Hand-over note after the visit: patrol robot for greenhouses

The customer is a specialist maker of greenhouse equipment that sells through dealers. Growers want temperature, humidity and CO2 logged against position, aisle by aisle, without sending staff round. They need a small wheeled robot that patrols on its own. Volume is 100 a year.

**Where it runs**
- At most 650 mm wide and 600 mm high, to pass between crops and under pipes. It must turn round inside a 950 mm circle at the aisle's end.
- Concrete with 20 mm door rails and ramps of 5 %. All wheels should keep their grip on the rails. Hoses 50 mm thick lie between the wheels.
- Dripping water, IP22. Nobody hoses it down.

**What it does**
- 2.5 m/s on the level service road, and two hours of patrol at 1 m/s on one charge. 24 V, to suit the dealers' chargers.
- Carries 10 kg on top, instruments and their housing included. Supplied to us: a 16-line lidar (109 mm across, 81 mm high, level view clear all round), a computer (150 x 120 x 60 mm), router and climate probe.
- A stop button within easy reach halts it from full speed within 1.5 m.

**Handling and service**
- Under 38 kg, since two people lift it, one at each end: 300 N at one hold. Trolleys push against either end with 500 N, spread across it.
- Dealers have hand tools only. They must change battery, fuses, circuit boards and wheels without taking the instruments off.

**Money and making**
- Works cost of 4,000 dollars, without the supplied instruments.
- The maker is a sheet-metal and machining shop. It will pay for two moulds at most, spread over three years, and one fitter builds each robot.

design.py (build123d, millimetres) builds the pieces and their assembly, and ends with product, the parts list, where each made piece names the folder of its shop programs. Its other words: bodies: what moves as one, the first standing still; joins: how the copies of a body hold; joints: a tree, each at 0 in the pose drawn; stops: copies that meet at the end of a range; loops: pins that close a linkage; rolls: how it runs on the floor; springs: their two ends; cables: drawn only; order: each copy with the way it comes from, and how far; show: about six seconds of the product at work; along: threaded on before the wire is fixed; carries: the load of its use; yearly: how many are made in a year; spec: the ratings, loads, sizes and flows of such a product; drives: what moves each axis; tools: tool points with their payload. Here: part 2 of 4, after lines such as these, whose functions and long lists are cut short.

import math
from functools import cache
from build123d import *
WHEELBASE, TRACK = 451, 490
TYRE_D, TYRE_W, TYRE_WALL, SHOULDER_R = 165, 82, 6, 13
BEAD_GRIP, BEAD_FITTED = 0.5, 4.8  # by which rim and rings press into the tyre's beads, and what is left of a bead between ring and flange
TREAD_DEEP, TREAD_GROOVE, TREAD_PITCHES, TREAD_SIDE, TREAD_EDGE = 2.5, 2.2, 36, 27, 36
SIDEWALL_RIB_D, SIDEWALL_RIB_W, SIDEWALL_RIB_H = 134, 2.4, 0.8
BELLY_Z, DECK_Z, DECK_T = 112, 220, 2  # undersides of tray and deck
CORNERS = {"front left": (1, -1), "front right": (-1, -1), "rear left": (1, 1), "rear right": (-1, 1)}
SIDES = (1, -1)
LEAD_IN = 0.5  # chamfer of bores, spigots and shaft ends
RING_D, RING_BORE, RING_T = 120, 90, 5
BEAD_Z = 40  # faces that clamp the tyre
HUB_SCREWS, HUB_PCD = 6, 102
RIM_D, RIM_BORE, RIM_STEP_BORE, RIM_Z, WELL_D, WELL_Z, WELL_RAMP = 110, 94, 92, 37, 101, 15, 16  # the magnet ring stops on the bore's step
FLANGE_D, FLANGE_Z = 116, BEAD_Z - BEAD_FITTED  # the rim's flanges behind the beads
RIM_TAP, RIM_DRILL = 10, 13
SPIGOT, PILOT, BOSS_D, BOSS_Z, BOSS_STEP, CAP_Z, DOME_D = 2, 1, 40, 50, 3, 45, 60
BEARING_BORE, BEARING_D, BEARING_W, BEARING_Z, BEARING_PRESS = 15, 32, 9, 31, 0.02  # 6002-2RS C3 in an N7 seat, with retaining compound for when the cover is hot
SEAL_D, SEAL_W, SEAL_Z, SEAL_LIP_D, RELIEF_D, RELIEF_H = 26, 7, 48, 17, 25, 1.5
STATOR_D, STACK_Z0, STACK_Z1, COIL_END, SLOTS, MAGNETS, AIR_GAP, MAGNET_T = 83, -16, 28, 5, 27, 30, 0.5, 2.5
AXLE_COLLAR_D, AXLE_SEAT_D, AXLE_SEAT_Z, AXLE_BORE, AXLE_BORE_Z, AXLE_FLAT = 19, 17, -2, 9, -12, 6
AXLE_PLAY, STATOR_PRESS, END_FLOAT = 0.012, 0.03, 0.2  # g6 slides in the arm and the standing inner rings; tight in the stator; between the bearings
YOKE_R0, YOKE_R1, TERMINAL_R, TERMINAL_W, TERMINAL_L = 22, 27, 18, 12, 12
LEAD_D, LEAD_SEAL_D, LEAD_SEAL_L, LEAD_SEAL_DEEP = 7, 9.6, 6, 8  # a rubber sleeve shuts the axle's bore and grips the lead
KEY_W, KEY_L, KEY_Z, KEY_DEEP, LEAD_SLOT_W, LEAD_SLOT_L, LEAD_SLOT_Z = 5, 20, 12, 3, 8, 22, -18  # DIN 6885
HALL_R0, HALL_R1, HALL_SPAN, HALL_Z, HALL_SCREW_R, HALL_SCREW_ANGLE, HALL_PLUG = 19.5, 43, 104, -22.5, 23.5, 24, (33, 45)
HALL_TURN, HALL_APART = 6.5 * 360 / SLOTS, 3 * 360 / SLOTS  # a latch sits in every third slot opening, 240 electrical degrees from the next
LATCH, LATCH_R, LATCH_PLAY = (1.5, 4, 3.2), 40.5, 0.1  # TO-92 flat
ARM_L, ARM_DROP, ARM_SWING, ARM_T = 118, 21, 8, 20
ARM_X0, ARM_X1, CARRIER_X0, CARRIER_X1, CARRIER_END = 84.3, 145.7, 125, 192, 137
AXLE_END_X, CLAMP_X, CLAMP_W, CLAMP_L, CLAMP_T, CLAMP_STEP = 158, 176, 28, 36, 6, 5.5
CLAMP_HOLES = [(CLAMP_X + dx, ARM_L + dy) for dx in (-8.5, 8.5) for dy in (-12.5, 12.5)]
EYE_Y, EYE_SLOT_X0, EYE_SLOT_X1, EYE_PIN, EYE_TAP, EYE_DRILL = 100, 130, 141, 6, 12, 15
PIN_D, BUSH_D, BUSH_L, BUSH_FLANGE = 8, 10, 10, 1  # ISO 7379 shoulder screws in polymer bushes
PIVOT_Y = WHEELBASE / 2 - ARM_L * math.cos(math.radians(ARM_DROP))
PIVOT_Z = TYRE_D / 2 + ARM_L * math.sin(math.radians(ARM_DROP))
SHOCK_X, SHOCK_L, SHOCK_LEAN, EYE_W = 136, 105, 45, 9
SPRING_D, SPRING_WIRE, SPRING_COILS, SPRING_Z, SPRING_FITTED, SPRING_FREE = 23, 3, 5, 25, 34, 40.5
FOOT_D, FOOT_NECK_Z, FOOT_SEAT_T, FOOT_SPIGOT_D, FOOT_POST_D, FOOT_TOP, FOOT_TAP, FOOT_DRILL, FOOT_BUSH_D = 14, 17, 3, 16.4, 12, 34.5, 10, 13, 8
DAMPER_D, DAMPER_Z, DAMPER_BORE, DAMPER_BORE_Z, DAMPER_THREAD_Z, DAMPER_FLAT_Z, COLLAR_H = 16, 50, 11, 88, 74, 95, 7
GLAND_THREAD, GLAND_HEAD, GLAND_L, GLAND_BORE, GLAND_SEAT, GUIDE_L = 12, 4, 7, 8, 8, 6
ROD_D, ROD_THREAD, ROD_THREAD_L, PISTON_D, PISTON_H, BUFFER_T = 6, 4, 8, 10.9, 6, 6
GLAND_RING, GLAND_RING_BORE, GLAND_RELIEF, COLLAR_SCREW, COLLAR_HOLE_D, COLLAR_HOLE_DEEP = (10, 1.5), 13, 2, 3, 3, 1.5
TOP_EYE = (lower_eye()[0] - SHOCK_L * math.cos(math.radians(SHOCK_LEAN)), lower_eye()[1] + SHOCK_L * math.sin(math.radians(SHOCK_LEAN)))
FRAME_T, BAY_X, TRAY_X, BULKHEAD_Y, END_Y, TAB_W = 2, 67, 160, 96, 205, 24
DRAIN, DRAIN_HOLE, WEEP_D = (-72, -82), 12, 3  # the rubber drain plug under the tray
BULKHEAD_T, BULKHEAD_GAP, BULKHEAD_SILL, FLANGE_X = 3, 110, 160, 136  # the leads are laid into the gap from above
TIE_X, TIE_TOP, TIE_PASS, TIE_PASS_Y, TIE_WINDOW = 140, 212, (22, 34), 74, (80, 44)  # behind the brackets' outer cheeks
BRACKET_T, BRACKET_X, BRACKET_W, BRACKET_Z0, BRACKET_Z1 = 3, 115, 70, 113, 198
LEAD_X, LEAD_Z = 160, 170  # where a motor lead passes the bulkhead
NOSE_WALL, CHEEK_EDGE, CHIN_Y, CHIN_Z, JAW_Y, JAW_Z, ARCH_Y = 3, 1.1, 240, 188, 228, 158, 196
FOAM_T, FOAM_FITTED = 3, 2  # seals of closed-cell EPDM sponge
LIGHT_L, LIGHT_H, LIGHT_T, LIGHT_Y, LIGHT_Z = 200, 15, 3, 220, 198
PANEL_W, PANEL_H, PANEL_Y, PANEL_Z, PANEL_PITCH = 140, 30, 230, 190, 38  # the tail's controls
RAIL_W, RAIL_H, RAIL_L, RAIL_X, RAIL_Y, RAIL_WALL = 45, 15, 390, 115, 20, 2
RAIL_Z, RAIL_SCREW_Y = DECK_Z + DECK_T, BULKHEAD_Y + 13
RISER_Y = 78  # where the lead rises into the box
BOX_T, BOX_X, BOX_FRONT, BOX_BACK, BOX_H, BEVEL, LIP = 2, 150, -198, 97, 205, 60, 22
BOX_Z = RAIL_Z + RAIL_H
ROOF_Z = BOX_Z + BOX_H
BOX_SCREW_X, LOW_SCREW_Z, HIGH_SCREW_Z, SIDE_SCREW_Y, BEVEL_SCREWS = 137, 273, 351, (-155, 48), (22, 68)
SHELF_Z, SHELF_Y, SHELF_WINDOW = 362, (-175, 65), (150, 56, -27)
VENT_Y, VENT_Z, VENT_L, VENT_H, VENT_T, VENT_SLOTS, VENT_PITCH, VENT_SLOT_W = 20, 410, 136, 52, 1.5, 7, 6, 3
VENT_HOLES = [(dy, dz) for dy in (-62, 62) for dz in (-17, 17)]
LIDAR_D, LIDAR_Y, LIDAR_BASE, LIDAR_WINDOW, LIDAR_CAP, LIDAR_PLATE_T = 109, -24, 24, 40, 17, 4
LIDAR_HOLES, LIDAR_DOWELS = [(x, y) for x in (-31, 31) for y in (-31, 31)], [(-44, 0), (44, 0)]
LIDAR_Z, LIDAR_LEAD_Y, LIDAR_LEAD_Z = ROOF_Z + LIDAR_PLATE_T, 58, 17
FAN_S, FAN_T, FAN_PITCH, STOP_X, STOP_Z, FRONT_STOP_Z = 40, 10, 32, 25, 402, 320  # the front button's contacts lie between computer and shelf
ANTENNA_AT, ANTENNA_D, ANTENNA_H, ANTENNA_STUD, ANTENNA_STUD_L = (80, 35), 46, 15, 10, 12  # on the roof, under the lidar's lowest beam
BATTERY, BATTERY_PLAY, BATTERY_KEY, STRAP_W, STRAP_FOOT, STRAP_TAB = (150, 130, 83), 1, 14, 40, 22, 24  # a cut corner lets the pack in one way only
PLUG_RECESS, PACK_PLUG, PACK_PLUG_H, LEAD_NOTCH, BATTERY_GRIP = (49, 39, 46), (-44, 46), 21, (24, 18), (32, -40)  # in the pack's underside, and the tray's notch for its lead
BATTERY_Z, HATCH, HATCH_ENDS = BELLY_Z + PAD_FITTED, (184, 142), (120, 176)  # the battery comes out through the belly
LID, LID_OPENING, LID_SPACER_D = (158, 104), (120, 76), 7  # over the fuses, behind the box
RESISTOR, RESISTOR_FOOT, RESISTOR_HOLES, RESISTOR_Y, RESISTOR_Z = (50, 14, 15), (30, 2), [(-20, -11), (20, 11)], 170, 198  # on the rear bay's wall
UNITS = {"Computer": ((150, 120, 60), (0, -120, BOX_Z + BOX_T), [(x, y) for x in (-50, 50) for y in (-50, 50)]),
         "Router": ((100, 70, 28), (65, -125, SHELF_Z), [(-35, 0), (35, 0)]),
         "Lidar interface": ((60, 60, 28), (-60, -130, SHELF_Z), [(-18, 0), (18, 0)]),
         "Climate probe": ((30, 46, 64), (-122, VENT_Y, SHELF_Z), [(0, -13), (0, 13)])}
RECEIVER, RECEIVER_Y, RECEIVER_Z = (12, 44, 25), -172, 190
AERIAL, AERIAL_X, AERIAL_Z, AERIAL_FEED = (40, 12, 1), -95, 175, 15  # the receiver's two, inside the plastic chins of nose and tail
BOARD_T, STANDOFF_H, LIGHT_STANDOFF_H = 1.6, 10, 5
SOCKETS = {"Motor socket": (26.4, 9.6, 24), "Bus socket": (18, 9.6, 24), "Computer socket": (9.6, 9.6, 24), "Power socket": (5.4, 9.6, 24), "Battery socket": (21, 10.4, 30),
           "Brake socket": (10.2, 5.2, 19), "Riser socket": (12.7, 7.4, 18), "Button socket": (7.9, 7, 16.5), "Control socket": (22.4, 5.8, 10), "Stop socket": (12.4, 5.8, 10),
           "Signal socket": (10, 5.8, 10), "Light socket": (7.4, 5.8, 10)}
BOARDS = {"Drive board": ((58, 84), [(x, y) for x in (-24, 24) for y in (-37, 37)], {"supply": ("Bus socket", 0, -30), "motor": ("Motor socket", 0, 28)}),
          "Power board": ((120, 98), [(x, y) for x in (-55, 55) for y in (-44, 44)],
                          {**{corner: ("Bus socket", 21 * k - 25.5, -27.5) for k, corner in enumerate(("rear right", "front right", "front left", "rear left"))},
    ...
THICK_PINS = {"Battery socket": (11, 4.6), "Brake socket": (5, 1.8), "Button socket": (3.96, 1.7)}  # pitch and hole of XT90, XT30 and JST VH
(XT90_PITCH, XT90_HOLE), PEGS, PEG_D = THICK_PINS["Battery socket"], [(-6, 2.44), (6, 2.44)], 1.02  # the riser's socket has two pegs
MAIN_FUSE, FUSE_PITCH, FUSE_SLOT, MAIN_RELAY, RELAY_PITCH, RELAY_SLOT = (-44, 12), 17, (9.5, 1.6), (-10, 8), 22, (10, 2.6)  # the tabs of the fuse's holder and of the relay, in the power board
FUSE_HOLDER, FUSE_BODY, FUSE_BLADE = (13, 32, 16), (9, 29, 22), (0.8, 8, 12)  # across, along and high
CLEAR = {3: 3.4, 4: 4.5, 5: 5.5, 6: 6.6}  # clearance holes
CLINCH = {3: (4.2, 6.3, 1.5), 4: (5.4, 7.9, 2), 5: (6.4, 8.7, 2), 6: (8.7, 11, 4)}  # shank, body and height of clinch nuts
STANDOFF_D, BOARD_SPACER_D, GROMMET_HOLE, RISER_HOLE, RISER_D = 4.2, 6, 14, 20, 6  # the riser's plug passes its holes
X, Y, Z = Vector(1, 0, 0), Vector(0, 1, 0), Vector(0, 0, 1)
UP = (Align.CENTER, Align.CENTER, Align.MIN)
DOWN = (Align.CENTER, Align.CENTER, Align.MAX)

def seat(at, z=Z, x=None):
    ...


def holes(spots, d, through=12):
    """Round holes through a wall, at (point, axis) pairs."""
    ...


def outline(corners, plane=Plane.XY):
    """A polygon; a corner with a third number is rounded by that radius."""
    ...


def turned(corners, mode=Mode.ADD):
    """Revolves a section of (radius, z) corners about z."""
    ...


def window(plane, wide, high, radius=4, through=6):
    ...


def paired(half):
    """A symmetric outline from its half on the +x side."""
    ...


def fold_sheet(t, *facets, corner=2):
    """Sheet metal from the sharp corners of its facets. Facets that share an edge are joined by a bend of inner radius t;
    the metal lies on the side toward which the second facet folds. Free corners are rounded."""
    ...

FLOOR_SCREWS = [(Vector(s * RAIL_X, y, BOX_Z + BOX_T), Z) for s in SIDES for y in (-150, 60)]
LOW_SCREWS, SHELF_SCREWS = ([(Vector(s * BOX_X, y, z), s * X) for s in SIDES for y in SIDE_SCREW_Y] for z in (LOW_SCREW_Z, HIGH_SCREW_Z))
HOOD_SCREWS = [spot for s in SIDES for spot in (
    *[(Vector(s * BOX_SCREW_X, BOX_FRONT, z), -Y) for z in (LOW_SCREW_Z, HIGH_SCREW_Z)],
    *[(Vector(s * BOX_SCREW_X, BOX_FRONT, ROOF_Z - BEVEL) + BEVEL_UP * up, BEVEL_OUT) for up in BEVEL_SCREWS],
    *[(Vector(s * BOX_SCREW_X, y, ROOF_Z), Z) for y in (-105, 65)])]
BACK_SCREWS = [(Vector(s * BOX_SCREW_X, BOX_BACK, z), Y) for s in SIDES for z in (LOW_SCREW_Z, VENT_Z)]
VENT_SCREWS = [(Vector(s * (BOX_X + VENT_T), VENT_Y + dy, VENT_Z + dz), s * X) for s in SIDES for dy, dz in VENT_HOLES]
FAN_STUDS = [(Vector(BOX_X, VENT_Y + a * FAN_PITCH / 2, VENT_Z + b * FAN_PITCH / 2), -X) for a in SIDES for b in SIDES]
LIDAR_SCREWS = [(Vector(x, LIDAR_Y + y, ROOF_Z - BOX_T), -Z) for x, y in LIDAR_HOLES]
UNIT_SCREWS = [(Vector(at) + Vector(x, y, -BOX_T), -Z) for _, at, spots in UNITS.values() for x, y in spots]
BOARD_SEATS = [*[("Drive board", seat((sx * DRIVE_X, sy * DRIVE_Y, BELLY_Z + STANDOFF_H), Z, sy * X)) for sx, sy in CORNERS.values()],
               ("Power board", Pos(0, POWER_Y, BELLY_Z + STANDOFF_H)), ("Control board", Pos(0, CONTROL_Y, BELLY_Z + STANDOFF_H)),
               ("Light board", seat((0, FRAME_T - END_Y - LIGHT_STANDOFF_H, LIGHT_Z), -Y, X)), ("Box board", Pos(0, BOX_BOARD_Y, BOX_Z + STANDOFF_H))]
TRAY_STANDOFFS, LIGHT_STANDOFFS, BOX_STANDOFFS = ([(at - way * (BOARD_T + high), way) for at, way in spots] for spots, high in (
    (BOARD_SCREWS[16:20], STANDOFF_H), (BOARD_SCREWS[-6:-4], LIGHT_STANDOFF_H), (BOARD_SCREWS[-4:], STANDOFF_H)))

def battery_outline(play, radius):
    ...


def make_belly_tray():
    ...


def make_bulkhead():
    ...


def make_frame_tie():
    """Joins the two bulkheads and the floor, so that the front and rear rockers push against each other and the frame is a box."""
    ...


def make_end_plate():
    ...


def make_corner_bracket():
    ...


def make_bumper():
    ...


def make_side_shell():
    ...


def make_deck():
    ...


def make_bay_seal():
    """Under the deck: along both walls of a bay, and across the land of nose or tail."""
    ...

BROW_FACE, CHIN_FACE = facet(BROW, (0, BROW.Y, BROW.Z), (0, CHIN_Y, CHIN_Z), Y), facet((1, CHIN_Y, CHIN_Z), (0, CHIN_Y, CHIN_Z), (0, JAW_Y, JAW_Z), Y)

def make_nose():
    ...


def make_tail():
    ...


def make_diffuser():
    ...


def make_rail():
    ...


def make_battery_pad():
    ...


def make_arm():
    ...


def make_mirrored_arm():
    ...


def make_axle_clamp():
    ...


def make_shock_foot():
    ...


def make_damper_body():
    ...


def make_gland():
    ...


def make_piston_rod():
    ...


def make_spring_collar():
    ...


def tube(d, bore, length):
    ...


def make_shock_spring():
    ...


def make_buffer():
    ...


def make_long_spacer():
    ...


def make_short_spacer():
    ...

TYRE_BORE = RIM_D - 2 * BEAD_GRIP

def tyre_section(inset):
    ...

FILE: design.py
def make_tyre():
    """A casing round a foam core, with five grooves round it, two rows of chevrons and a rib on each sidewall."""
    with BuildPart() as chevrons:
        with BuildSketch(Plane.YZ.offset(TYRE_D / 2 - SHOULDER_R + 2)):
            for s in SIDES:
                zigzag = [(0, 7), (6, 17), (0, TREAD_SIDE), (0, TYRE_W / 2 + 2)]
                add(outline([(s * y, s * z) for y, z in zigzag] + [(s * (y + TREAD_GROOVE), s * z) for y, z in reversed(zigzag)]))
        extrude(amount=SHOULDER_R, dir=X)
        floor = [(TYRE_D / 2 - TREAD_DEEP, TYRE_W / 2 - 9), (TYRE_D / 2 - 7, TYRE_W / 2 - 4), (TYRE_D / 2 - 7, TYRE_W), (0, TYRE_W)]
        turned(floor + [(r, -z) for r, z in reversed(floor)], Mode.SUBTRACT)
    with BuildPart() as tyre:
        turned(tyre_section(0))
        turned([(r - 1 if r == TYRE_BORE / 2 else r, *rest) for r, *rest in tyre_section(TYRE_WALL)], Mode.SUBTRACT)
        for z in (-TREAD_SIDE, 0, TREAD_SIDE):
            turned([(TYRE_D / 2 + dr, z + dz * TREAD_GROOVE / 2) for dr, dz in ((1, 1), (1, -1), (-TREAD_DEEP - 0.5, -1), (-TREAD_DEEP - 0.5, 1))], Mode.SUBTRACT)
        for s in SIDES:
            turned([(TYRE_D / 2 + dr, s * TREAD_EDGE + dz * TREAD_GROOVE / 2) for dr, dz in ((1, 1), (1, -1), (-2 * TREAD_DEEP, -1), (-2 * TREAD_DEEP, 1))], Mode.SUBTRACT)
            turned([((SIDEWALL_RIB_D + dr * SIDEWALL_RIB_W) / 2, s * (TYRE_W / 2 + dz)) for dr, dz in ((-1, 0), (1, 0), (0.4, SIDEWALL_RIB_H), (-0.4, SIDEWALL_RIB_H))])
        with PolarLocations(0, TREAD_PITCHES, 1):
            add(chevrons.part, mode=Mode.SUBTRACT)
    return tyre.part


def make_tyre_core():
    """It fills the casing and the rim's well."""
    crown = tyre_section(TYRE_WALL)[1:4]
    half = [(WELL_D / 2 - BEAD_GRIP, WELL_Z), (FLANGE_D / 2 - BEAD_GRIP, WELL_Z + WELL_RAMP), (FLANGE_D / 2 - BEAD_GRIP, crown[0][1]), *crown]
    with BuildPart() as core:
        turned(half + [(p[0], -p[1], *p[2:]) for p in reversed(half)])
    return core.part


def rim_section():
    """The rim's outside, from its middle to one end: the well over which the tyre is buttoned on, the flange, the bead's seat."""
    return [(WELL_D / 2, WELL_Z), (FLANGE_D / 2, WELL_Z + WELL_RAMP), (FLANGE_D / 2, FLANGE_Z - LEAD_IN), (FLANGE_D / 2 - LEAD_IN, FLANGE_Z), (RIM_D / 2, FLANGE_Z),
            (RIM_D / 2, RIM_Z - LEAD_IN), (RIM_D / 2 - LEAD_IN, RIM_Z)]


def make_rim():
    bore = [(RIM_BORE / 2 + LEAD_IN, RIM_Z), (RIM_BORE / 2, RIM_Z - LEAD_IN), (RIM_BORE / 2, STACK_Z0), (RIM_STEP_BORE / 2, STACK_Z0),
            (RIM_STEP_BORE / 2, LEAD_IN - RIM_Z), (RIM_STEP_BORE / 2 + LEAD_IN, -RIM_Z)]
    with BuildPart() as rim:
        turned(rim_section() + bore + [(r, -z) for r, z in reversed(rim_section())])
        with Locations(*[seat((0, 0, s * RIM_Z), s * Z, X) for s in SIDES]):
            with PolarLocations(HUB_PCD / 2, HUB_SCREWS):
                Hole(4 / 2, RIM_TAP)  # M4
                Hole(3.3 / 2, RIM_DRILL)
    return rim.part


def cover_inside(sealed):
    """A motor cover's inner face, from the bearing's boss to the flange."""
    spigot, face = (RIM_STEP_BORE if sealed else RIM_BORE) / 2 - 0.02, RIM_Z - SPIGOT
    return [(BOSS_D / 2, BEARING_Z), (BOSS_D / 2, face), (spigot - LEAD_IN, face), (spigot, face + LEAD_IN), (spigot, RIM_Z), (RIM_D / 2 - 0.1, RIM_Z)]


def cover_outside(sealed):
    """Its outer face, from the flange to the middle: a stepped boss for the seal, or a low dome."""
    pilot, face = RING_BORE / 2 - 0.1, BEAD_Z + PILOT
    steps = [(BOSS_D / 2 + BOSS_STEP * (k - 1), BOSS_Z - BOSS_STEP * (k + foot)) for k in (2, 1, 0) for foot in (1, 0)]
    middle = steps if sealed else [(DOME_D / 2, face), (BOSS_D / 2 - 2, CAP_Z)]
    return [(RIM_D / 2 - 0.1, BEAD_Z), (pilot, BEAD_Z), (pilot, face - 0.3), (pilot - 0.3, face), *middle]


def cover_bore(sealed):
    """Its bore, from the bearing's side."""
    r, floor = (BEARING_D - BEARING_PRESS) / 2, BEARING_Z + BEARING_W
    mouth = [(r + LEAD_IN, BEARING_Z), (r, BEARING_Z + LEAD_IN)]
    if sealed:
        return mouth + [(r, floor), (SEAL_D / 2 + 0.3, floor), (SEAL_D / 2, floor + 0.8), (SEAL_D / 2, SEAL_Z), (SEAL_LIP_D / 2, SEAL_Z), (SEAL_LIP_D / 2, BOSS_Z)]
    return mouth + [(r, floor), (RELIEF_D / 2, floor), (RELIEF_D / 2, floor + RELIEF_H), (0, floor + RELIEF_H)]


def motor_cover(sealed):
    with BuildPart() as cover:
        turned(cover_inside(sealed) + cover_outside(sealed) + [(0, CAP_Z)] * (not sealed) + cover_bore(sealed)[::-1])
        with PolarLocations(HUB_PCD / 2, HUB_SCREWS):
            Hole(CLEAR[4] / 2, BOSS_Z)
    return cover.part


def make_inner_cover():
    return motor_cover(True)


def make_outer_cover():
    return motor_cover(False)


def make_bead_ring():
    with BuildPart() as ring:
        turned([(RING_BORE / 2, 0), (RING_D / 2, 0), (RING_D / 2, RING_T, 2), (RING_BORE / 2 + 1, RING_T), (RING_BORE / 2, RING_T - 1)])
        with Locations((0, 0, RING_T)):
            with PolarLocations(HUB_PCD / 2, HUB_SCREWS):
                CounterSinkHole(CLEAR[4] / 2, 4.5, RING_T, 90)  # ISO 10642 M4
    return ring.part


AXLE_Z0, AXLE_Z1, CLAMP_Z = AXLE_END_X - TRACK / 2, BEARING_Z + BEARING_W, CLAMP_X - TRACK / 2


def make_axle():
    r, collar, seat_r = (BEARING_BORE - AXLE_PLAY) / 2, AXLE_COLLAR_D / 2, (AXLE_SEAT_D + STATOR_PRESS) / 2
    shoulder = BEARING_Z - END_FLOAT
    with BuildPart() as axle:
        turned([(AXLE_BORE / 2 + LEAD_IN, AXLE_Z0), (r - 0.7, AXLE_Z0), (r, AXLE_Z0 + 1.5), (r, -BEARING_Z),
                (collar, -BEARING_Z), (collar, AXLE_SEAT_Z), (seat_r, AXLE_SEAT_Z), (seat_r, shoulder - 0.3), (seat_r - 0.3, shoulder), (r, shoulder),
                (r, AXLE_Z1 - LEAD_IN), (r - LEAD_IN, AXLE_Z1), (0, AXLE_Z1),
                (0, AXLE_BORE_Z + AXLE_BORE / 2 * math.tan(math.radians(20))), (AXLE_BORE / 2, AXLE_BORE_Z), (AXLE_BORE / 2, AXLE_Z0 + LEAD_IN)])
        with Locations((AXLE_FLAT + 2, 0, CLAMP_Z)):
            Box(4, BEARING_BORE, CLAMP_W + 0.4, mode=Mode.SUBTRACT)  # the flat under the clamp
        for floor, z, length, width in ((AXLE_SEAT_D / 2 - KEY_DEEP, KEY_Z, KEY_L, KEY_W), (1, LEAD_SLOT_Z, LEAD_SLOT_L, LEAD_SLOT_W)):
            with BuildSketch(Plane((floor, 0, z), Z, X)):
                SlotOverall(length, width)
            extrude(amount=AXLE_COLLAR_D, mode=Mode.SUBTRACT)
    return axle.part


def make_lead_seal():
    return tube(LEAD_SEAL_D, LEAD_D, LEAD_SEAL_L)


def polar(r, angle):
    return r * math.cos(math.radians(angle)), r * math.sin(math.radians(angle))


HALL_HOLES, LATCH_ANGLES = [polar(HALL_SCREW_R, s * HALL_SCREW_ANGLE) for s in SIDES], (-HALL_APART, 0, HALL_APART)
HALL_SEAT = Rot(0, 0, HALL_TURN) * Pos(0, 0, HALL_Z) * Rot(180, 0, 0)
HALL_BOSSES = [polar(HALL_SCREW_R, HALL_TURN + s * HALL_SCREW_ANGLE) for s in SIDES]


def make_stator():
    with BuildPart() as stator:
        with BuildSketch(Plane.XY.offset(STACK_Z0)):
            Circle(STATOR_D / 2)
            with PolarLocations(STATOR_D / 2, SLOTS, 180 / SLOTS):
                Rectangle(5, 2, mode=Mode.SUBTRACT)  # slot openings
            Circle(YOKE_R0, mode=Mode.SUBTRACT)
        extrude(amount=STACK_Z1 - STACK_Z0)
        with Locations(*[Rot(0, 0, HALL_TURN + angle) * Pos(LATCH_R + LATCH[0] / 2, 0, STACK_Z0) for angle in LATCH_ANGLES]):
            Box(2 * LATCH[0], LATCH[1] + LATCH_PLAY, LATCH[2] + LATCH_PLAY, align=UP, mode=Mode.SUBTRACT)  # pockets that place the Hall latches
        with BuildSketch(Plane.XY.offset(STACK_Z0 - COIL_END)):
            with PolarLocations(YOKE_R1 + 5.5, SLOTS):
                Rectangle(11, 5.6)  # coils
        extrude(amount=STACK_Z1 - STACK_Z0 + 2 * COIL_END)
        turned([(AXLE_SEAT_D / 2, AXLE_SEAT_Z), (14, AXLE_SEAT_Z), (14, 8), (YOKE_R0, 8), (YOKE_R0, 14), (14, 14), (14, STACK_Z1), (AXLE_SEAT_D / 2, STACK_Z1)])
        with Locations((AXLE_SEAT_D / 2, 0, KEY_Z)):
            Box(4.6, KEY_W, 60, mode=Mode.SUBTRACT)
        with Locations((TERMINAL_R + 3, 0, STACK_Z0)):
            Box(6, TERMINAL_W, TERMINAL_L, align=UP)  # terminal for the lead
        with Locations(*[(x, y, HALL_Z) for x, y in HALL_BOSSES]):
            Cylinder(3.2, 10, align=UP)
            Cylinder(3 / 2, 6, align=UP, mode=Mode.SUBTRACT)  # M3, for the Hall board
    return stator.part


def make_magnet_ring():
    inner, end = STATOR_D / 2 + AIR_GAP, RIM_Z - SPIGOT - END_FLOAT
    with BuildPart() as ring:
        with BuildSketch(Plane.XY.offset(STACK_Z0)):
            Circle(inner + MAGNET_T)
            Circle(inner, mode=Mode.SUBTRACT)
            with PolarLocations(inner, MAGNETS):
                Rectangle(3 * MAGNET_T, 0.8, mode=Mode.SUBTRACT)
        extrude(amount=STACK_Z1 - STACK_Z0)
        turned([(inner + MAGNET_T, STACK_Z0), (RIM_BORE / 2 - 0.02, STACK_Z0), (RIM_BORE / 2 - 0.02, end), (inner + MAGNET_T, end)])
    return ring.part


def make_hall_board():
    with BuildPart() as board:
        with BuildSketch():
            with BuildLine():
                outer = CenterArc((0, 0), HALL_R1, -HALL_SPAN / 2, HALL_SPAN)
                inner = CenterArc((0, 0), HALL_R0, -HALL_SPAN / 2, HALL_SPAN)
                Line(outer @ 0, inner @ 0)
                Line(outer @ 1, inner @ 1)
            make_face()
            with Locations(*HALL_HOLES):
                Circle(1.6, mode=Mode.SUBTRACT)
        extrude(amount=BOARD_T)
    return board.part


def make_hall_latch():
    """Its three legs stand in a plastic spacer, which sets the height."""
    with BuildPart() as latch:
        Box(LATCH[0], LATCH[1] - 0.4, STACK_Z0 - HALL_Z, align=UP)
        with Locations((0, 0, STACK_Z0 - HALL_Z)):
            Box(*LATCH, align=UP)
    return latch.part


# ================================================================ equipment box
def make_box_floor():
    x, y0, y1 = BOX_X - BOX_T, BOX_FRONT + BOX_T + 0.2, BOX_BACK - BOX_T - 0.2
    wall = [(y0 + 6, BOX_Z), (y1 - 6, BOX_Z), (y1 - 6, LOW_SCREW_Z + 12), (y0 + 6, LOW_SCREW_Z + 12)]
    with BuildPart() as floor:
        fold_sheet(BOX_T, [(px, y, BOX_Z) for px, y in paired([(x, y0), (x, y1)])], *[[(s * x, y, z) for y, z in wall] for s in SIDES])
        holes(FLOOR_SCREWS, CLEAR[5])
        holes(LOW_SCREWS, CLINCH[4][0])
        holes(UNIT_SCREWS[:4], CLEAR[4])
        holes(BOX_STANDOFFS, STANDOFF_D)
        holes([((0, RISER_Y, BOX_Z), Z)], RISER_HOLE)
    return floor.part


def make_box_shelf():
    x, (y0, y1) = BOX_X - BOX_T, SHELF_Y
    wall = [(y0, SHELF_Z), (y1, SHELF_Z), (y1, HIGH_SCREW_Z - 12), (y0, HIGH_SCREW_Z - 12)]
    with BuildPart() as shelf:
        fold_sheet(BOX_T, [(px, y, SHELF_Z) for px, y in paired([(x, y0), (x, y1)])], *[[(s * x, y, z) for y, z in wall] for s in SIDES])
        window(Plane((0, SHELF_WINDOW[2], SHELF_Z), X, Z), *SHELF_WINDOW[:2], 10)
        holes(SHELF_SCREWS, CLINCH[4][0])
        holes(UNIT_SCREWS[4:], CLEAR[4])
    return shelf.part


def box_side():
    """The left side panel, with a lip along its front, bevel, top and back."""
    knee = BEVEL + BOX_T * math.tan(math.pi / 8)
    front, top, back = BOX_FRONT + BOX_T, ROOF_Z - BOX_T, BOX_BACK - BOX_T
    rim = [Vector(BOX_X, y, z) for y, z in ((front, BOX_Z), (front, ROOF_Z - knee), (BOX_FRONT + knee, top), (back, top), (back, BOX_Z))]
    lips = []
    for a, b in zip(rim, rim[1:]):
        a, b = a + (b - a).normalized() * 6, b - (b - a).normalized() * 6
        lips.append([a, b, b - X * LIP, a - X * LIP])
    with BuildPart() as side:
        fold_sheet(BOX_T, rim, *lips)
        holes([spot for spot in HOOD_SCREWS + BACK_SCREWS if spot[0].X > 0], CLINCH[4][0])
        holes([spot for spot in LOW_SCREWS + SHELF_SCREWS if spot[0].X > 0], CLEAR[4])
        holes([spot for spot in VENT_SCREWS if spot[0].X > 0], CLINCH[3][0])
    return side.part


def make_fan_side():
    panel = box_side()
    with BuildPart() as side:
        add(panel)
        holes([((BOX_X, VENT_Y, VENT_Z), X)], FAN_S - 4)
        holes(FAN_STUDS, 3)
    return side.part


def make_intake_side():
    panel = box_side()
    with BuildPart() as side:
        add(panel)
        window(Plane((BOX_X, VENT_Y, VENT_Z), Y, X), VENT_L - 26, VENT_H - 14, 4, BOX_T + 1)
        mirror(about=Plane.YZ, mode=Mode.REPLACE)
    return side.part


def make_box_hood():
    profile = [(BOX_BACK, ROOF_Z), (BOX_FRONT + BEVEL, ROOF_Z), (BOX_FRONT, ROOF_Z - BEVEL), (BOX_FRONT, BOX_Z)]
    with BuildPart() as hood:
        fold_sheet(BOX_T, *[[(-BOX_X, *a), (BOX_X, *a), (BOX_X, *b), (-BOX_X, *b)] for a, b in zip(profile, profile[1:])])
        holes(HOOD_SCREWS[2:6] + HOOD_SCREWS[8:] + LIDAR_SCREWS, CLEAR[4])
        for at, _ in HOOD_SCREWS[:2] + HOOD_SCREWS[6:8]:
            window(Plane(at, X, Y), CLEAR[4], 14, CLEAR[4] / 2 - 0.05)  # slots take up the bends' scatter
        holes([((0, LIDAR_LEAD_Y, ROOF_Z), Z)], RISER_HOLE)
        holes([((*ANTENNA_AT, ROOF_Z), Z)], ANTENNA_STUD + 0.5)
        holes([((-STOP_X, BOX_FRONT, FRONT_STOP_Z), Y)], 22.3)
    return hood.part


def make_box_back():
    with BuildPart() as back:
        extrude(outline(paired([(BOX_X, BOX_Z, 2), (BOX_X, ROOF_Z - BOX_T - 0.3, 2)]), Plane.XZ.offset(-BOX_BACK)), BOX_T)
        holes(BACK_SCREWS, CLEAR[4])
        holes([((STOP_X, BOX_BACK, STOP_Z), Y)], 22.3)
    return back.part


def make_vent_grille():
    with BuildPart() as grille:
        with BuildSketch():
            RectangleRounded(VENT_L, VENT_H, 3)
            with GridLocations(57, VENT_PITCH, 2, VENT_SLOTS):
                SlotOverall(54, VENT_SLOT_W, mode=Mode.SUBTRACT)
            with Locations(*VENT_HOLES):
                Circle(CLEAR[3] / 2, mode=Mode.SUBTRACT)
        extrude(amount=VENT_T)
    return grille.part


def make_lidar_plate():
    with BuildPart() as plate:
        Cylinder(LIDAR_D / 2, LIDAR_PLATE_T, align=UP)
        holes([((x, y, 0), Z) for x, y in LIDAR_HOLES], CLEAR[4])
        holes([((x, y, 0), Z) for x, y in LIDAR_DOWELS], 4)
    return plate.part


# ================================================================ circuit boards
def board(name):
    size, spots, its_sockets = BOARDS[name]
    with BuildPart() as bare:
        with BuildSketch():
            Rectangle(*size)
            with Locations(*spots):
                Circle(1.6, mode=Mode.SUBTRACT)
            for kind, x, y in its_sockets.values():
                if kind == "Riser socket":
                    with Locations(*[(x + dx, y + dy) for dx, dy in PEGS]):
                        Circle(PEG_D / 2, mode=Mode.SUBTRACT)
                if kind in THICK_PINS:
                    pitch, hole = THICK_PINS[kind]
                    with Locations((x, y)), GridLocations(pitch, 0, 2, 1):
                        Circle(hole / 2, mode=Mode.SUBTRACT)
        extrude(amount=BOARD_T)
    return bare.part


def make_drive_board():
    return board("Drive board")


def make_power_board():
    bare = board("Power board")
    with BuildPart() as power:
        add(bare)
        with BuildSketch():
            with Locations(MAIN_FUSE), GridLocations(0, FUSE_PITCH, 1, 2):
                SlotOverall(*FUSE_SLOT, rotation=90)  # solder tabs of the Maxi fuse's holder
            with Locations(MAIN_RELAY), GridLocations(RELAY_PITCH, 0, 2, 1):
                SlotOverall(*RELAY_SLOT, rotation=90)
        extrude(amount=BOARD_T, mode=Mode.SUBTRACT)
    return power.part


def make_control_board():
    return board("Control board")


def make_box_board():
    return board("Box board")


def make_light_board():
    return board("Light board")


# ================================================================ bought parts
def hex_socket(z, across, deep):
    with BuildSketch(Plane.XY.offset(z)) as key:
        RegularPolygon(across / 2, 6, major_radius=False)
    extrude(key.sketch, -deep, mode=Mode.SUBTRACT)


@cache
def make_button_screw(d, length):
    head, high, key = {3: (5.7, 1.65, 2), 4: (7.6, 2.2, 2.5), 5: (9.5, 2.75, 3), 6: (10.5, 3.3, 4)}[d]  # ISO 7380
    with BuildPart() as screw:
        turned([(0, -length), (d / 2, -length), (d / 2, 0), (head / 2, 0), (head / 2, 0.2 * high), (0.4 * head, 0.65 * high), (0.25 * head, high), (0, high)])
        hex_socket(high, key, 0.6 * high)
    return screw.part


def make_cap_screw(length):  # ISO 4762 M5
    with BuildPart() as screw:
        turned([(0, -length), (2.5, -length), (2.5, 0), (4.25, 0), (4.25, 4.6), (3.85, 5), (0, 5)])
        hex_socket(5, 4, 2.5)
    return screw.part


def make_hub_screw():  # ISO 10642 M4 x 16
    with BuildPart() as screw:
        turned([(0, -16), (2, -16), (2, -2.48), (4.48, 0), (0, 0)])
        hex_socket(0, 2.5, 1.5)
    return screw.part


def make_shoulder_screw(d, length, thread, thread_l, head, high):  # ISO 7379
    with BuildPart() as screw:
        turned([(0, -thread_l), (thread / 2, -thread_l), (thread / 2, -2.5), (0.38 * thread, -2.5), (0.38 * thread, 0), (d / 2 - 0.015, 0), (d / 2 - 0.015, length),
                (head / 2, length), (head / 2, length + high), (0, length + high)])
        hex_socket(length + high, d / 2, 0.6 * high)
    return screw.part


def make_nut(d, across, high, collar=0):
    with BuildPart() as nut:
        with BuildSketch():
            RegularPolygon(across / 2, 6, major_radius=False)
        extrude(amount=high)
        if collar:
            Cylinder(0.47 * across, high + collar, align=UP)
        Hole(d / 2)
    return nut.part


@cache
def make_clinch_nut(d):
    shank, body, high = CLINCH[d]
    with BuildPart() as nut:
        turned([(d / 2, -0.9), (shank / 2, -0.9), (shank / 2, 0), (body / 2, 0), (body / 2, high), (d / 2, high)])
    return nut.part


def make_pin(d, length):
    with BuildPart() as pin:
        Cylinder(d / 2, length, align=UP)
        chamfer(pin.edges().filter_by(GeomType.CIRCLE), 0.3)
    return pin.part


def make_bush(bore, d, flange):
    with BuildPart() as bush:
        turned([(bore / 2 + 0.015, BUSH_FLANGE - BUSH_L), (d / 2 - 0.3, BUSH_FLANGE - BUSH_L), (d / 2, BUSH_FLANGE - BUSH_L + 0.8), (d / 2, 0), (flange / 2, 0),
                (flange / 2, BUSH_FLANGE), (bore / 2 + 0.015, BUSH_FLANGE)])
    return bush.part


def make_set_screw():  # ISO 4026 M3 x 3
    with BuildPart() as screw:
        turned([(0, -3), (1.15, -3), (1.5, -2.65), (1.5, 0), (0, 0)])
        hex_socket(0, 1.5, 1.2)
    return screw.part


def make_o_ring(bore, cord):
    with BuildPart() as ring:
        Torus((bore + cord) / 2, cord / 2)
    return ring.part


def make_shaft_seal():
    with BuildPart() as seal:
        turned([(SEAL_D / 2, 0), (SEAL_D / 2, SEAL_W), (SEAL_D / 2 - 1.2, SEAL_W), (SEAL_D / 2 - 1.2, 1.5), (9.5, 1.5), (9.5, 5.5), (8.2, 5.5), (BEARING_BORE / 2 - 0.15, 4.5), (8.2, 2), (8.2, 0)])
    return seal.part


def make_key():
    with BuildPart() as key:
        with BuildSketch():
            SlotOverall(KEY_L, KEY_W)
        extrude(amount=KEY_W)
    return key.part


def make_grommet(hole, bore, panel):
    r = hole / 2
    with BuildPart() as grommet:
        turned([(bore / 2, 2), (r + 2, 2, 0.8), (r + 2, 0), (r, 0), (r, -panel), (r + 1, -panel), (r + 1, -panel - 0.5), (r - 0.5, -panel - 2), (bore / 2, -panel - 2)])
    return grommet.part


def make_slot_nut():
    with BuildPart() as nut:
        extrude(outline(paired([(3, -5), (5.3, -3.2), (5.3, -0.3), (5, 0), (2.95, 0), (2.95, 0.9)]), Plane.YZ), 8.5, both=True)
        Hole(5 / 2)
    return nut.part


def make_block(size, radius=3):
    with BuildPart() as block:
        Box(*size, align=UP)
        fillet(block.edges().filter_by(Axis.Z), radius)
    return block.part


def make_battery():
    """Its socket looks down from a recess, where a hand reaches the plug through the window; a sunk handle lies beside the turn-bar."""
    with BuildPart() as pack:
        extrude(outline(battery_outline(0, 6)), BATTERY[2])
        fillet(pack.edges().group_by(Axis.Z)[-1], 3)
        with Locations((-BATTERY[0] / 2, BATTERY[1] / 2)):
            Box(*PLUG_RECESS, align=(Align.MIN, Align.MAX, Align.MIN), mode=Mode.SUBTRACT)
        with Locations(BATTERY_GRIP):
            Box(56, 34, 24, align=UP, mode=Mode.SUBTRACT)
            Box(56, 8, 6, align=UP)
    return pack.part


def make_drain_plug():
    with BuildPart() as plug:
        r = DRAIN_HOLE / 2
        turned([(WEEP_D / 2, 2 * FRAME_T), (r + 1, 2 * FRAME_T, 0.8), (r + 1, FRAME_T), (r, FRAME_T), (r, 0), (r + 2.5, 0), (r + 2.5, -12, 6.5), (WEEP_D / 2, -12)])
        with Locations((0, 0, FRAME_T)):
            Box(2 * DRAIN_HOLE, WEEP_D - 1, FRAME_T, align=UP, mode=Mode.SUBTRACT)  # lets the floor run dry
    return plug.part


def make_brake_resistor():
    with BuildPart() as resistor:
        Box(*RESISTOR, align=UP)
        Box(RESISTOR[0], *RESISTOR_FOOT, align=UP)
        with Locations((0, 0, RESISTOR[2])), GridLocations(0, 4, 1, 3):
            Box(RESISTOR[0], 2, 4, mode=Mode.SUBTRACT)  # fins
        holes([((along, up, 0), Z) for along, up in RESISTOR_HOLES], 3.2)
    return resistor.part


def make_antenna():
    with BuildPart() as puck:
        Cylinder(ANTENNA_D / 2, ANTENNA_H, align=UP)
        fillet(puck.edges().sort_by(Axis.Z)[-1], ANTENNA_H / 2)
        Cylinder(ANTENNA_STUD / 2, ANTENNA_STUD_L, align=DOWN)
    return puck.part


def make_unit(name):
    """A cased unit with M4 holes in its base; the computer has fins and the probe has air slots."""
    (wide, long, high), _, spots = UNITS[name]
    with BuildPart() as unit:
        Box(wide, long, high, align=UP)
        fillet(unit.edges().filter_by(Axis.Z), 3)
        with Locations(*spots):
            Cylinder(4 / 2, 8, align=UP, mode=Mode.SUBTRACT)
        if name == "Computer":
            with Locations((0, 0, high)), GridLocations(10, 1, 13, 1):
                Box(6, long, 10, mode=Mode.SUBTRACT)
        if name == "Climate probe":
            with Locations(*[(-wide / 2, 0, high - 8 - 6 * k) for k in range(5)]):
                Box(8, long - 12, 3, mode=Mode.SUBTRACT)
    return unit.part


def make_socket(name):
    """A board socket with its keyed plug in it."""
    wide, long, high = SOCKETS[name]
    with BuildPart() as socket:
        Box(wide, long, high * 0.55, align=UP)
        Box(wide - 0.8, long - 0.8, high, align=UP)
        with Locations((0, long / 2, high * 0.4)):
            Box(3.4, 2, high * 0.4, align=UP)  # latch
    return socket.part


def make_fuse_holder():
    """Soldered to the power board; the main fuse plugs in from above."""
    with BuildPart() as holder:
        Box(*FUSE_HOLDER, align=UP)
        with Locations((0, 0, FUSE_HOLDER[2])), GridLocations(0, FUSE_PITCH, 1, 2):
            Box(*FUSE_BLADE[:2], FUSE_BLADE[2] + 1, align=DOWN, mode=Mode.SUBTRACT)  # its contacts grip the blades
    return holder.part


def make_main_fuse():
    """Maxi fuse to ISO 8820-3: two blades of 8 x 0.8 in one plane."""
    with BuildPart() as fuse:
        Box(*FUSE_BODY, align=UP)
        with GridLocations(0, FUSE_PITCH, 1, 2):
            Box(*FUSE_BLADE, align=DOWN)
    return fuse.part


def make_lidar_base():
    with BuildPart() as base:
        turned([(0, 0), (LIDAR_D / 2, 0), (LIDAR_D / 2, LIDAR_BASE), (6, LIDAR_BASE), (6, LIDAR_BASE + 30), (0, LIDAR_BASE + 30)])
        with Locations(*LIDAR_HOLES):
            Cylinder(4 / 2, 9, align=UP, mode=Mode.SUBTRACT)
        with Locations(*LIDAR_DOWELS):
            Cylinder(4.1 / 2, 6, align=UP, mode=Mode.SUBTRACT)
        with Locations(seat((0, 0, LIDAR_LEAD_Z), Y)):
            Cylinder(5, LIDAR_D / 2 + 4, align=UP)  # the lead's outlet
    return base.part


def make_lidar_head():
    with BuildPart() as head:
        Cylinder(LIDAR_D / 2 - 6, 4, align=UP)
        Box(56, 70, LIDAR_WINDOW - 3, align=UP)
        with Locations(*[seat((x, -35, 20), -Y) for x in (-14, 14)]):
            Cylinder(12, 4, align=UP)  # sending and receiving lens
        Cylinder(6.05, 29, align=UP, mode=Mode.SUBTRACT)
    return head.part


def make_lidar_cap():
    with BuildPart() as cap:
        Cylinder(LIDAR_D / 2, LIDAR_CAP, align=UP)
        fillet(cap.edges().sort_by(Axis.Z)[-1], 5)
    return cap.part

def make_fan_frame():
    with BuildPart() as frame:
        with BuildSketch():
            RectangleRounded(FAN_S, FAN_S, 3)
            Circle(FAN_S / 2 - 1, mode=Mode.SUBTRACT)
            with GridLocations(FAN_PITCH, FAN_PITCH, 2, 2):
                Circle(CLEAR[3] / 2, mode=Mode.SUBTRACT)
        extrude(amount=FAN_T)
        Box(FAN_S - 1, 3, 1.5, align=UP)
        Cylinder(10, 1.5, align=UP)
        Cylinder(2, 7, align=UP)
    return frame.part


def make_fan_rotor():
    with BuildPart() as rotor:
        with Locations((0, 0, 1.6)):
            Cylinder(10, FAN_T - 2, align=UP)
        with Locations((0, 0, 5.6)), PolarLocations(13.5, 7):
            Box(9, 8, 0.8, rotation=(35, 0, 0))
        Cylinder(2.05, 7.1, align=UP, mode=Mode.SUBTRACT)
    return rotor.part


def make_revolved(*corners):
    with BuildPart() as piece:
        turned(list(corners))
    return piece.part


def make_voltmeter():
    with BuildPart() as meter:
        Box(32, 18, 16, align=DOWN)
        Box(36, 22, 2, align=UP)
        with Locations(*[(s * 16, 0, -NOSE_WALL) for s in SIDES]):
            Box(1.2, 6, 3, align=DOWN)  # snap latches
    return meter.part


# ---- Emergency stop for a 22 mm hole, twist release; z = 0 is the panel's front
STOP_D, STOP_COLLAR, STOP_COLLAR_H, STOP_HEAD, STOP_HEAD_H, STOP_RISE, STOP_TRAVEL, STOP_STEM = 22, 29.5, 11, 40, 19, 39, 5, 18
STOP_BARREL_L, STOP_NUT, STOP_NUT_H, STOP_DEEP, STOP_BLOCK_W, STOP_BLOCK_L, STOP_SCREW = 13, 29, 6, 47, 10, 38, 5.5


def make_stop_body():
    with BuildPart() as body:
        Cylinder(STOP_COLLAR / 2, STOP_COLLAR_H, align=UP)
        fillet(body.edges().group_by(Axis.Z)[-1], 1.2)
        Cylinder(STOP_D / 2, STOP_BARREL_L, align=DOWN)
        with Locations((0, 0, STOP_COLLAR_H)):
            Hole(STOP_STEM / 2 + 0.15, STOP_TRAVEL + 1)  # the head's stem slides here
    return body.part


def make_stop_head():
    with BuildPart() as head:
        with Locations((0, 0, STOP_RISE)):
            Cylinder(STOP_HEAD / 2, STOP_HEAD_H, align=DOWN)
        fillet(head.edges().group_by(Axis.Z)[-1], STOP_HEAD_H / 2)
        fillet(head.edges().group_by(Axis.Z)[0], 1.5)
        with Locations((0, 0, STOP_COLLAR_H - 0.8)):
            Cylinder(STOP_STEM / 2, STOP_RISE - STOP_COLLAR_H - 2, align=UP)
    return head.part


def make_stop_nut():
    with BuildPart() as nut:
        with BuildSketch(Plane.XY.offset(-BOX_T)):
            Circle(STOP_NUT / 2)
            with PolarLocations(STOP_NUT / 2, 12):
                Circle(1.5, mode=Mode.SUBTRACT)
            Circle(STOP_D / 2, mode=Mode.SUBTRACT)
        extrude(amount=-STOP_NUT_H)
    return nut.part


def make_stop_contacts():
    with BuildPart() as contacts:
        with Locations((0, 0, -STOP_BARREL_L)):
            Box(STOP_COLLAR, STOP_COLLAR, 6, align=DOWN)  # coupling on the body's end
        fillet(contacts.edges().filter_by(Axis.Z), 2)
        with Locations((0, 0, -STOP_DEEP)), GridLocations(STOP_BLOCK_W, 0, 2, 1):
            Box(STOP_BLOCK_W - 0.3, STOP_BLOCK_L, STOP_DEEP - STOP_BARREL_L - 6, align=UP)
        with Locations((0, 0, 8 - STOP_DEEP)), GridLocations(STOP_BLOCK_W, STOP_BLOCK_L, 2, 2):
            Box(4.5, 12, 4.5, mode=Mode.SUBTRACT)  # the wires go in at the blocks' ends
        with Locations((0, 0, -STOP_DEEP)), GridLocations(STOP_BLOCK_W, STOP_BLOCK_L - 10, 2, 2):
            Cylinder(STOP_SCREW / 2 + 0.5, 3, align=UP, mode=Mode.SUBTRACT)
            with Locations((0, 0, 1)):
                Cylinder(STOP_SCREW / 2, 2.4, align=UP)  # terminal screws, sunk
    return contacts.part


# ---- Power switch for a 19 mm hole; z = 0 is the panel's front
SWITCH_D, SWITCH_HEAD, SWITCH_HEAD_H, SWITCH_THREAD_L, SWITCH_DEEP, SWITCH_TAB_L, SWITCH_TAB_X = 19, 22, 2, 16, 30, 7, 4.75
BUTTON_D, BUTTON_H, BUTTON_RAISE, BUTTON_TRAVEL = 14.5, 2.8, 0.3, 2.5
NUT_PANEL = 2  # the panel that the switch's and the socket's nuts are drawn for


def make_power_switch():
    with BuildPart() as body:
        Cylinder(SWITCH_HEAD / 2, SWITCH_HEAD_H, align=UP)
        chamfer(body.edges().sort_by(Axis.Z)[-1], 0.8)
        Cylinder(SWITCH_D / 2, SWITCH_THREAD_L, align=DOWN)
        Cylinder(SWITCH_D / 2 - 1, SWITCH_DEEP, align=DOWN)  # plastic switch block
        with Locations((0, 0, -SWITCH_DEEP)), GridLocations(SWITCH_TAB_X, 0, 3, 1):
            Box(0.5, 2.8, SWITCH_TAB_L, align=DOWN)
        with Locations((0, 0, SWITCH_HEAD_H)):
            Hole(BUTTON_D / 2 + 0.1, BUTTON_H - BUTTON_RAISE + BUTTON_TRAVEL + 0.1)
    return body.part


def make_power_button():
    with BuildPart() as button:
        with Locations((0, 0, SWITCH_HEAD_H + BUTTON_RAISE)):
            Cylinder(BUTTON_D / 2, BUTTON_H, align=DOWN)
        fillet(button.edges().sort_by(Axis.Z)[-1], 0.25)
    return button.part


def panel_nut(d, across, z0, z1):
    with BuildPart() as nut:
        with BuildSketch(Plane.XY.offset(z0)):
            RegularPolygon(across / 2, 6, major_radius=False)
            Circle(d / 2 + 0.04, mode=Mode.SUBTRACT)
        extrude(amount=z1 - z0)
    return nut.part


def make_switch_nut():
    return panel_nut(SWITCH_D, SWITCH_HEAD, -NUT_PANEL, -NUT_PANEL - 3)


def make_socket_nut():
    return panel_nut(GX_D, 18, NUT_PANEL, NUT_PANEL + 2)


# ---- Charging socket, GX16 with two pins; z = 0 is the panel's back
GX_D, GX_FRONT, GX_BACK, GX_FLANGE, GX_FLANGE_T, GX_BORE, GX_PIN_D, GX_PIN_PITCH, GX_PIN_L, GX_CUP = 16, 11.5, 7.5, 19, 2.5, 13.2, 2, 7.6, 21.5, 4.5


def make_charge_socket():
    with BuildPart() as shell:
        turned([(GX_BORE / 2, -GX_BACK), (GX_D / 2, -GX_BACK), (GX_D / 2, -GX_FLANGE_T), (GX_FLANGE / 2, -GX_FLANGE_T), (GX_FLANGE / 2, 0), (GX_D / 2, 0),
                (GX_D / 2, GX_FRONT - 0.4), (GX_D / 2 - 0.4, GX_FRONT), (GX_BORE / 2, GX_FRONT)])
        with Locations((0, GX_BORE / 2, 0)):
            Box(2.2, 1.2, GX_FRONT, align=UP, mode=Mode.SUBTRACT)  # slot for the plug's key
    return shell.part


def make_socket_insert():
    with BuildPart() as insert:
        with BuildSketch(Plane.XY.offset(-GX_BACK)):
            Circle(GX_BORE / 2)
            with GridLocations(GX_PIN_PITCH, 0, 2, 1):
                Circle(GX_PIN_D / 2, mode=Mode.SUBTRACT)
        extrude(amount=GX_BACK + 1)
    return insert.part


def make_socket_pins():
    with BuildPart() as pins:
        with Locations((0, 0, -GX_BACK - GX_CUP)), GridLocations(GX_PIN_PITCH, 0, 2, 1):
            Cylinder(GX_PIN_D / 2, GX_PIN_L, align=UP)
            Cylinder(0.65, GX_CUP - 0.5, align=UP, mode=Mode.SUBTRACT)  # solder cups
    return pins.part


# ================================================================ places
def arm_frame(sx, sy):
    """x outward, y from the pivot toward the axle, z square to the arm's top: a point, or with way a direction."""
    drop = math.radians(ARM_DROP)
    along, up = Vector(0, sy * math.cos(drop), -math.sin(drop)), Vector(0, sy * math.sin(drop), math.cos(drop))
    return lambda x, y, z, way=False: X * (sx * x) + along * y + up * z + Vector(0, sy * PIVOT_Y, PIVOT_Z) * (not way)


ARMS = [arm_frame(*corner) for corner in CORNERS.values()]
OUT, ALONG, TOP = ([arm(*axis, way=True) for arm in ARMS] for axis in (X, Y, Z))
ARM_SEATS = [seat(arm(0, 0, 0), top, along.cross(top)) for arm, along, top in zip(ARMS, ALONG, TOP)]
WHEELS = [seat(arm(TRACK / 2, ARM_L, 0), out, top) for arm, out, top in zip(ARMS, OUT, TOP)]
TOP_EYES = [Vector(sx * SHOCK_X, sy * TOP_EYE[0], TOP_EYE[1]) for sx, sy in CORNERS.values()]
LEAN = [(top - arm(SHOCK_X, EYE_Y, 0)).normalized() for top, arm in zip(TOP_EYES, ARMS)]
SHOCKS = [seat(arm(SHOCK_X, EYE_Y, 0), lean, out) for arm, lean, out in zip(ARMS, LEAN, OUT)]
PINS = [(Vector(0, p.Y, p.Z), out) for arm, top, out in zip(ARMS, TOP_EYES, OUT) for p in (arm(0, 0, 0), top)]
FLIP, TURN = Rot(180, 0, 0), Rot(0, 0, 180)
CHEEK_X = BRACKET_X - BRACKET_W / 2
ON_PANEL = [seat((x, PANEL_Y, PANEL_Z), Y, X) for x in (PANEL_PITCH, 0, -PANEL_PITCH)]
STOP, FAN, LIDAR = seat((STOP_X, BOX_BACK, STOP_Z), Y, X), seat((BOX_X - BOX_T, VENT_Y, VENT_Z), -X, Y), Pos(0, LIDAR_Y, LIDAR_Z)
STOP_SEATS = [STOP, seat((-STOP_X, BOX_FRONT, FRONT_STOP_Z), -Y, Z)]  # the front one's contact blocks lie level, so that they pass the shelf with the hood
SOCKET_SEATS = {(k, use): (kind, place * Pos(x, y, BOARD_T)) for k, (name, place) in enumerate(BOARD_SEATS) for use, (kind, x, y) in BOARDS[name][2].items()}
POWER, CONTROL, LIGHT, BOX = range(4, 8)
SOCKET_SEATS[LIGHT, "supply"] = ("Light socket", BOARD_SEATS[LIGHT][1] * FLIP)
GROMMETS = [(Vector(sx * LEAD_X, sy * BULKHEAD_Y, LEAD_Z), sy * Y) for sx, sy in CORNERS.values()]
RISER_GROMMETS = [(Vector(0, RISER_Y, RAIL_Z), Z), (Vector(0, RISER_Y, BOX_Z + BOX_T), Z), (Vector(0, LIDAR_LEAD_Y, ROOF_Z), Z)]
PACK_SOCKET = Pos(*PACK_PLUG, BATTERY_Z + PLUG_RECESS[2]) * FLIP
BRAKE, RECEIVER_X = seat((BAY_X - FRAME_T, RESISTOR_Y, RESISTOR_Z), -X, -Y), FRAME_T - BAY_X + RECEIVER[0] / 2
CHIN = Vector(AERIAL_X, JAW_Y + (CHIN_Y - JAW_Y) * (AERIAL_Z - JAW_Z) / (CHIN_Z - JAW_Z), AERIAL_Z) - CHIN_FACE.z_dir * NOSE_WALL
AERIALS = [seat((CHIN.X, s * CHIN.Y, CHIN.Z), (0, -s * CHIN_FACE.z_dir.Y, -CHIN_FACE.z_dir.Z), X) for s in SIDES]


def heads(spots):
    return [seat(at, way) for at, way in spots]


def behind(spots, grip):
    """Seats of the nuts that take these screws."""
    return [seat(at - way * grip, -way) for at, way in spots]


def sockets(kind):
    return [place for its_kind, place in SOCKET_SEATS.values() if its_kind == kind]


if __name__ == "__main__":
    bulkhead, end_plate, bracket, bumper, side_shell, rail, pad = make_bulkhead(), make_end_plate(), make_corner_bracket(), make_bumper(), make_side_shell(), make_rail(), make_battery_pad()
    arm, mirrored_arm, clamp, foot, damper, gland, rod = make_arm(), make_mirrored_arm(), make_axle_clamp(), make_shock_foot(), make_damper_body(), make_gland(), make_piston_rod()
    collar, spring, buffer, long_spacer, short_spacer = make_spring_collar(), make_shock_spring(), make_buffer(), make_long_spacer(), make_short_spacer()
    tyre, core, rim, inner_cover, outer_cover, bead_ring, axle = make_tyre(), make_tyre_core(), make_rim(), make_inner_cover(), make_outer_cover(), make_bead_ring(), make_axle()
    stator, magnets, hall, seal, key, hub_screw = make_stator(), make_magnet_ring(), make_hall_board(), make_shaft_seal(), make_key(), make_hub_screw()
    inner_ring, outer_ring, guide, o_ring = tube(20.4, BEARING_BORE, BEARING_W), tube(BEARING_D, 20.5, BEARING_W), tube(GLAND_BORE, ROD_D + 0.04, GUIDE_L), make_o_ring(ROD_D, 1.2)
    gland_ring, set_screw, lead_seal = make_o_ring(*GLAND_RING), make_set_screw(), make_lead_seal()
    big_bush, small_bush, cap_screw, washer, lock_nut = make_bush(PIN_D, BUSH_D, 15), make_bush(EYE_PIN, FOOT_BUSH_D, 12), make_cap_screw(16), tube(12, 6.4, 1.6), make_nut(6, 10, 5.2, 1.8)
    long_pin, short_pin = make_shoulder_screw(PIN_D, BRACKET_W, 6, 11, 13, 5.5), make_shoulder_screw(EYE_PIN, EYE_SLOT_X1 - CARRIER_X0, 5, 9.5, 10, 4.5)
    standoff, stud, fan_nut, insert, dowel = tube(STANDOFF_D, 3, STANDOFF_H), make_pin(3, 16), make_nut(3, 5.5, 2.4, 1.6), make_revolved((2, 0), (2.5, 0), (2.5, -6), (2, -6)), make_pin(4, 8)
    grommet, slot_nut, grille, drive_board = make_grommet(GROMMET_HOLE, LEAD_D, BULKHEAD_T), make_slot_nut(), make_vent_grille(), make_drive_board()
    socket = {name: make_socket(name) for name in SOCKETS}
    ends, tie, bay_seal, latch, aerial = (Location(), TURN), make_frame_tie(), make_bay_seal(), make_hall_latch(), make_block(AERIAL, 1)
    board_spacer, lid_spacer = tube(BOARD_SPACER_D, 3, STANDOFF_H - FRAME_T), tube(LID_SPACER_D, 4.3, FOAM_FITTED)
    bearings = [wheel * Pos(0, 0, z) for wheel in WHEELS for z in (-BEARING_Z - BEARING_W, BEARING_Z)]
    rings = [wheel * side * Pos(0, 0, BEAD_Z) for wheel in WHEELS for side in (FLIP, Location())]
    assembly = Compound(children=[
        Location() * make_belly_tray(),  # Belly tray-1
        *[end * bulkhead for end in ends],  # Bulkhead
        *[end * seat((TIE_X, 0, 0), X, Y) * tie for end in ends],  # Frame tie
        *[end * end_plate for end in ends],  # End plate
        *[end * bumper for end in ends],  # Bumper
        *[end * side_shell for end in ends],  # Side shell
        Location() * make_deck(),  # Deck-1
        *[end * Pos(0, 0, DECK_Z - FOAM_T) * bay_seal for end in ends],  # Bay seal
        TURN * make_nose(),  # Nose-1
        Location() * make_tail(),  # Tail-1
        seat((0, -LIGHT_Y, LIGHT_Z), -Y, X) * make_diffuser(),  # Diffuser-1
        *[Pos(s * RAIL_X, RAIL_Y, RAIL_Z) * rail for s in SIDES],  # Rail
        *[seat((sx * BRACKET_X, 0, 0), Z, sy * X) * bracket for sx, sy in CORNERS.values()],  # Corner bracket
        *[place * arm for place, (sx, sy) in zip(ARM_SEATS, CORNERS.values()) if sx == sy],  # Arm
        *[place * mirrored_arm for place, (sx, sy) in zip(ARM_SEATS, CORNERS.values()) if sx != sy],  # Mirrored arm
        *[seat(at(x, 0, 0), out * s) * big_bush for at, out in zip(ARMS, OUT) for x, s in ((ARM_X0, -1), (ARM_X1, 1))],  # Pivot bush
        *[seat(at + out * CHEEK_X, out) * long_pin for at, out in PINS],  # Pivot bolt
        *[seat(at + out * CHEEK_X, -out) * washer for at, out in PINS],  # Pivot washer
        *[seat(at + out * (CHEEK_X - 1.6), -out) * lock_nut for at, out in PINS],  # Pivot nut
        *[seat(at(CLAMP_X, ARM_L, AXLE_FLAT), top, out) * clamp for at, top, out in zip(ARMS, TOP, OUT)],  # Axle clamp
        *[seat(at(x, y, AXLE_FLAT + CLAMP_T), top) * cap_screw for at, top in zip(ARMS, TOP) for x, y in CLAMP_HOLES],  # Clamp screw
        *[shock * foot for shock in SHOCKS],  # Shock foot
        *[shock * damper for shock in SHOCKS],  # Damper body
        *[shock * gland for shock in SHOCKS],  # Gland
        *[shock * rod for shock in SHOCKS],  # Piston rod
        *[shock * Pos(0, 0, DAMPER_Z + GLAND_L - GUIDE_L) * guide for shock in SHOCKS],  # Rod guide
        *[shock * Pos(0, 0, DAMPER_Z + GLAND_L - GLAND_SEAT + 0.8) * o_ring for shock in SHOCKS],  # Rod seal
        *[shock * Pos(0, 0, DAMPER_Z + GLAND_RELIEF / 2) * gland_ring for shock in SHOCKS],  # Gland seal
        *[shock * Pos(0, 0, FOOT_TOP) * buffer for shock in SHOCKS],  # Buffer
        *[shock * Pos(0, 0, SPRING_Z) * spring for shock in SHOCKS],  # Shock spring
        *[shock * Pos(0, 0, SPRING_Z + SPRING_FITTED) * collar for shock in SHOCKS],  # Spring collar
        *[shock * seat((-DAMPER_D / 2 - COLLAR_SCREW, 0, SPRING_Z + SPRING_FITTED + COLLAR_H / 2), -X) * set_screw for shock in SHOCKS],  # Collar screw
        *[shock * seat((-EYE_W / 2, 0, SHOCK_L), -X) * big_bush for shock in SHOCKS],  # Top bush
        *[shock * seat((-EYE_W / 2, 0, 0), -X) * small_bush for shock in SHOCKS],  # Foot bush
        *[shock * seat((-EYE_W / 2 - BUSH_FLANGE - 0.2, 0, SHOCK_L), -X) * long_spacer for shock in SHOCKS],  # Long spacer
        *[shock * seat((EYE_W / 2 + 0.2, 0, SHOCK_L), X) * short_spacer for shock in SHOCKS],  # Short spacer
        *[seat(at(EYE_SLOT_X1, EYE_Y, 0), -out) * short_pin for at, out in zip(ARMS, OUT)],  # Foot bolt
        *[wheel * axle for wheel in WHEELS],  # Axle
        *[wheel * seat((AXLE_SEAT_D / 2 - KEY_DEEP, 0, KEY_Z), X, Z) * key for wheel in WHEELS],  # Stator key
        *[wheel * Pos(0, 0, AXLE_Z0 + LEAD_SEAL_DEEP) * lead_seal for wheel in WHEELS],  # Lead seal
        *[wheel * stator for wheel in WHEELS],  # Stator
        *[wheel * HALL_SEAT * hall for wheel in WHEELS],  # Hall board
        *[wheel * Rot(0, 0, HALL_TURN + angle) * Pos(LATCH_R, 0, HALL_Z) * latch for wheel in WHEELS for angle in LATCH_ANGLES],  # Hall latch
        *[wheel * HALL_SEAT * Pos(x, y, BOARD_T) * make_button_screw(3, 6) for wheel in WHEELS for x, y in HALL_HOLES],  # Hall screw
        *[wheel * magnets for wheel in WHEELS],  # Magnet ring
        *[wheel * rim for wheel in WHEELS],  # Rim
        *[wheel * FLIP * inner_cover for wheel in WHEELS],  # Inner cover
        *[wheel * outer_cover for wheel in WHEELS],  # Outer cover
        *[place * inner_ring for place in bearings],  # Bearing inner ring
        *[place * outer_ring for place in bearings],  # Bearing outer ring
        *[wheel * Pos(0, 0, -SEAL_Z) * seal for wheel in WHEELS],  # Axle seal
        *[wheel * tyre for wheel in WHEELS],  # Tyre
        *[wheel * core for wheel in WHEELS],  # Tyre core
        *[place * bead_ring for place in rings],  # Bead ring
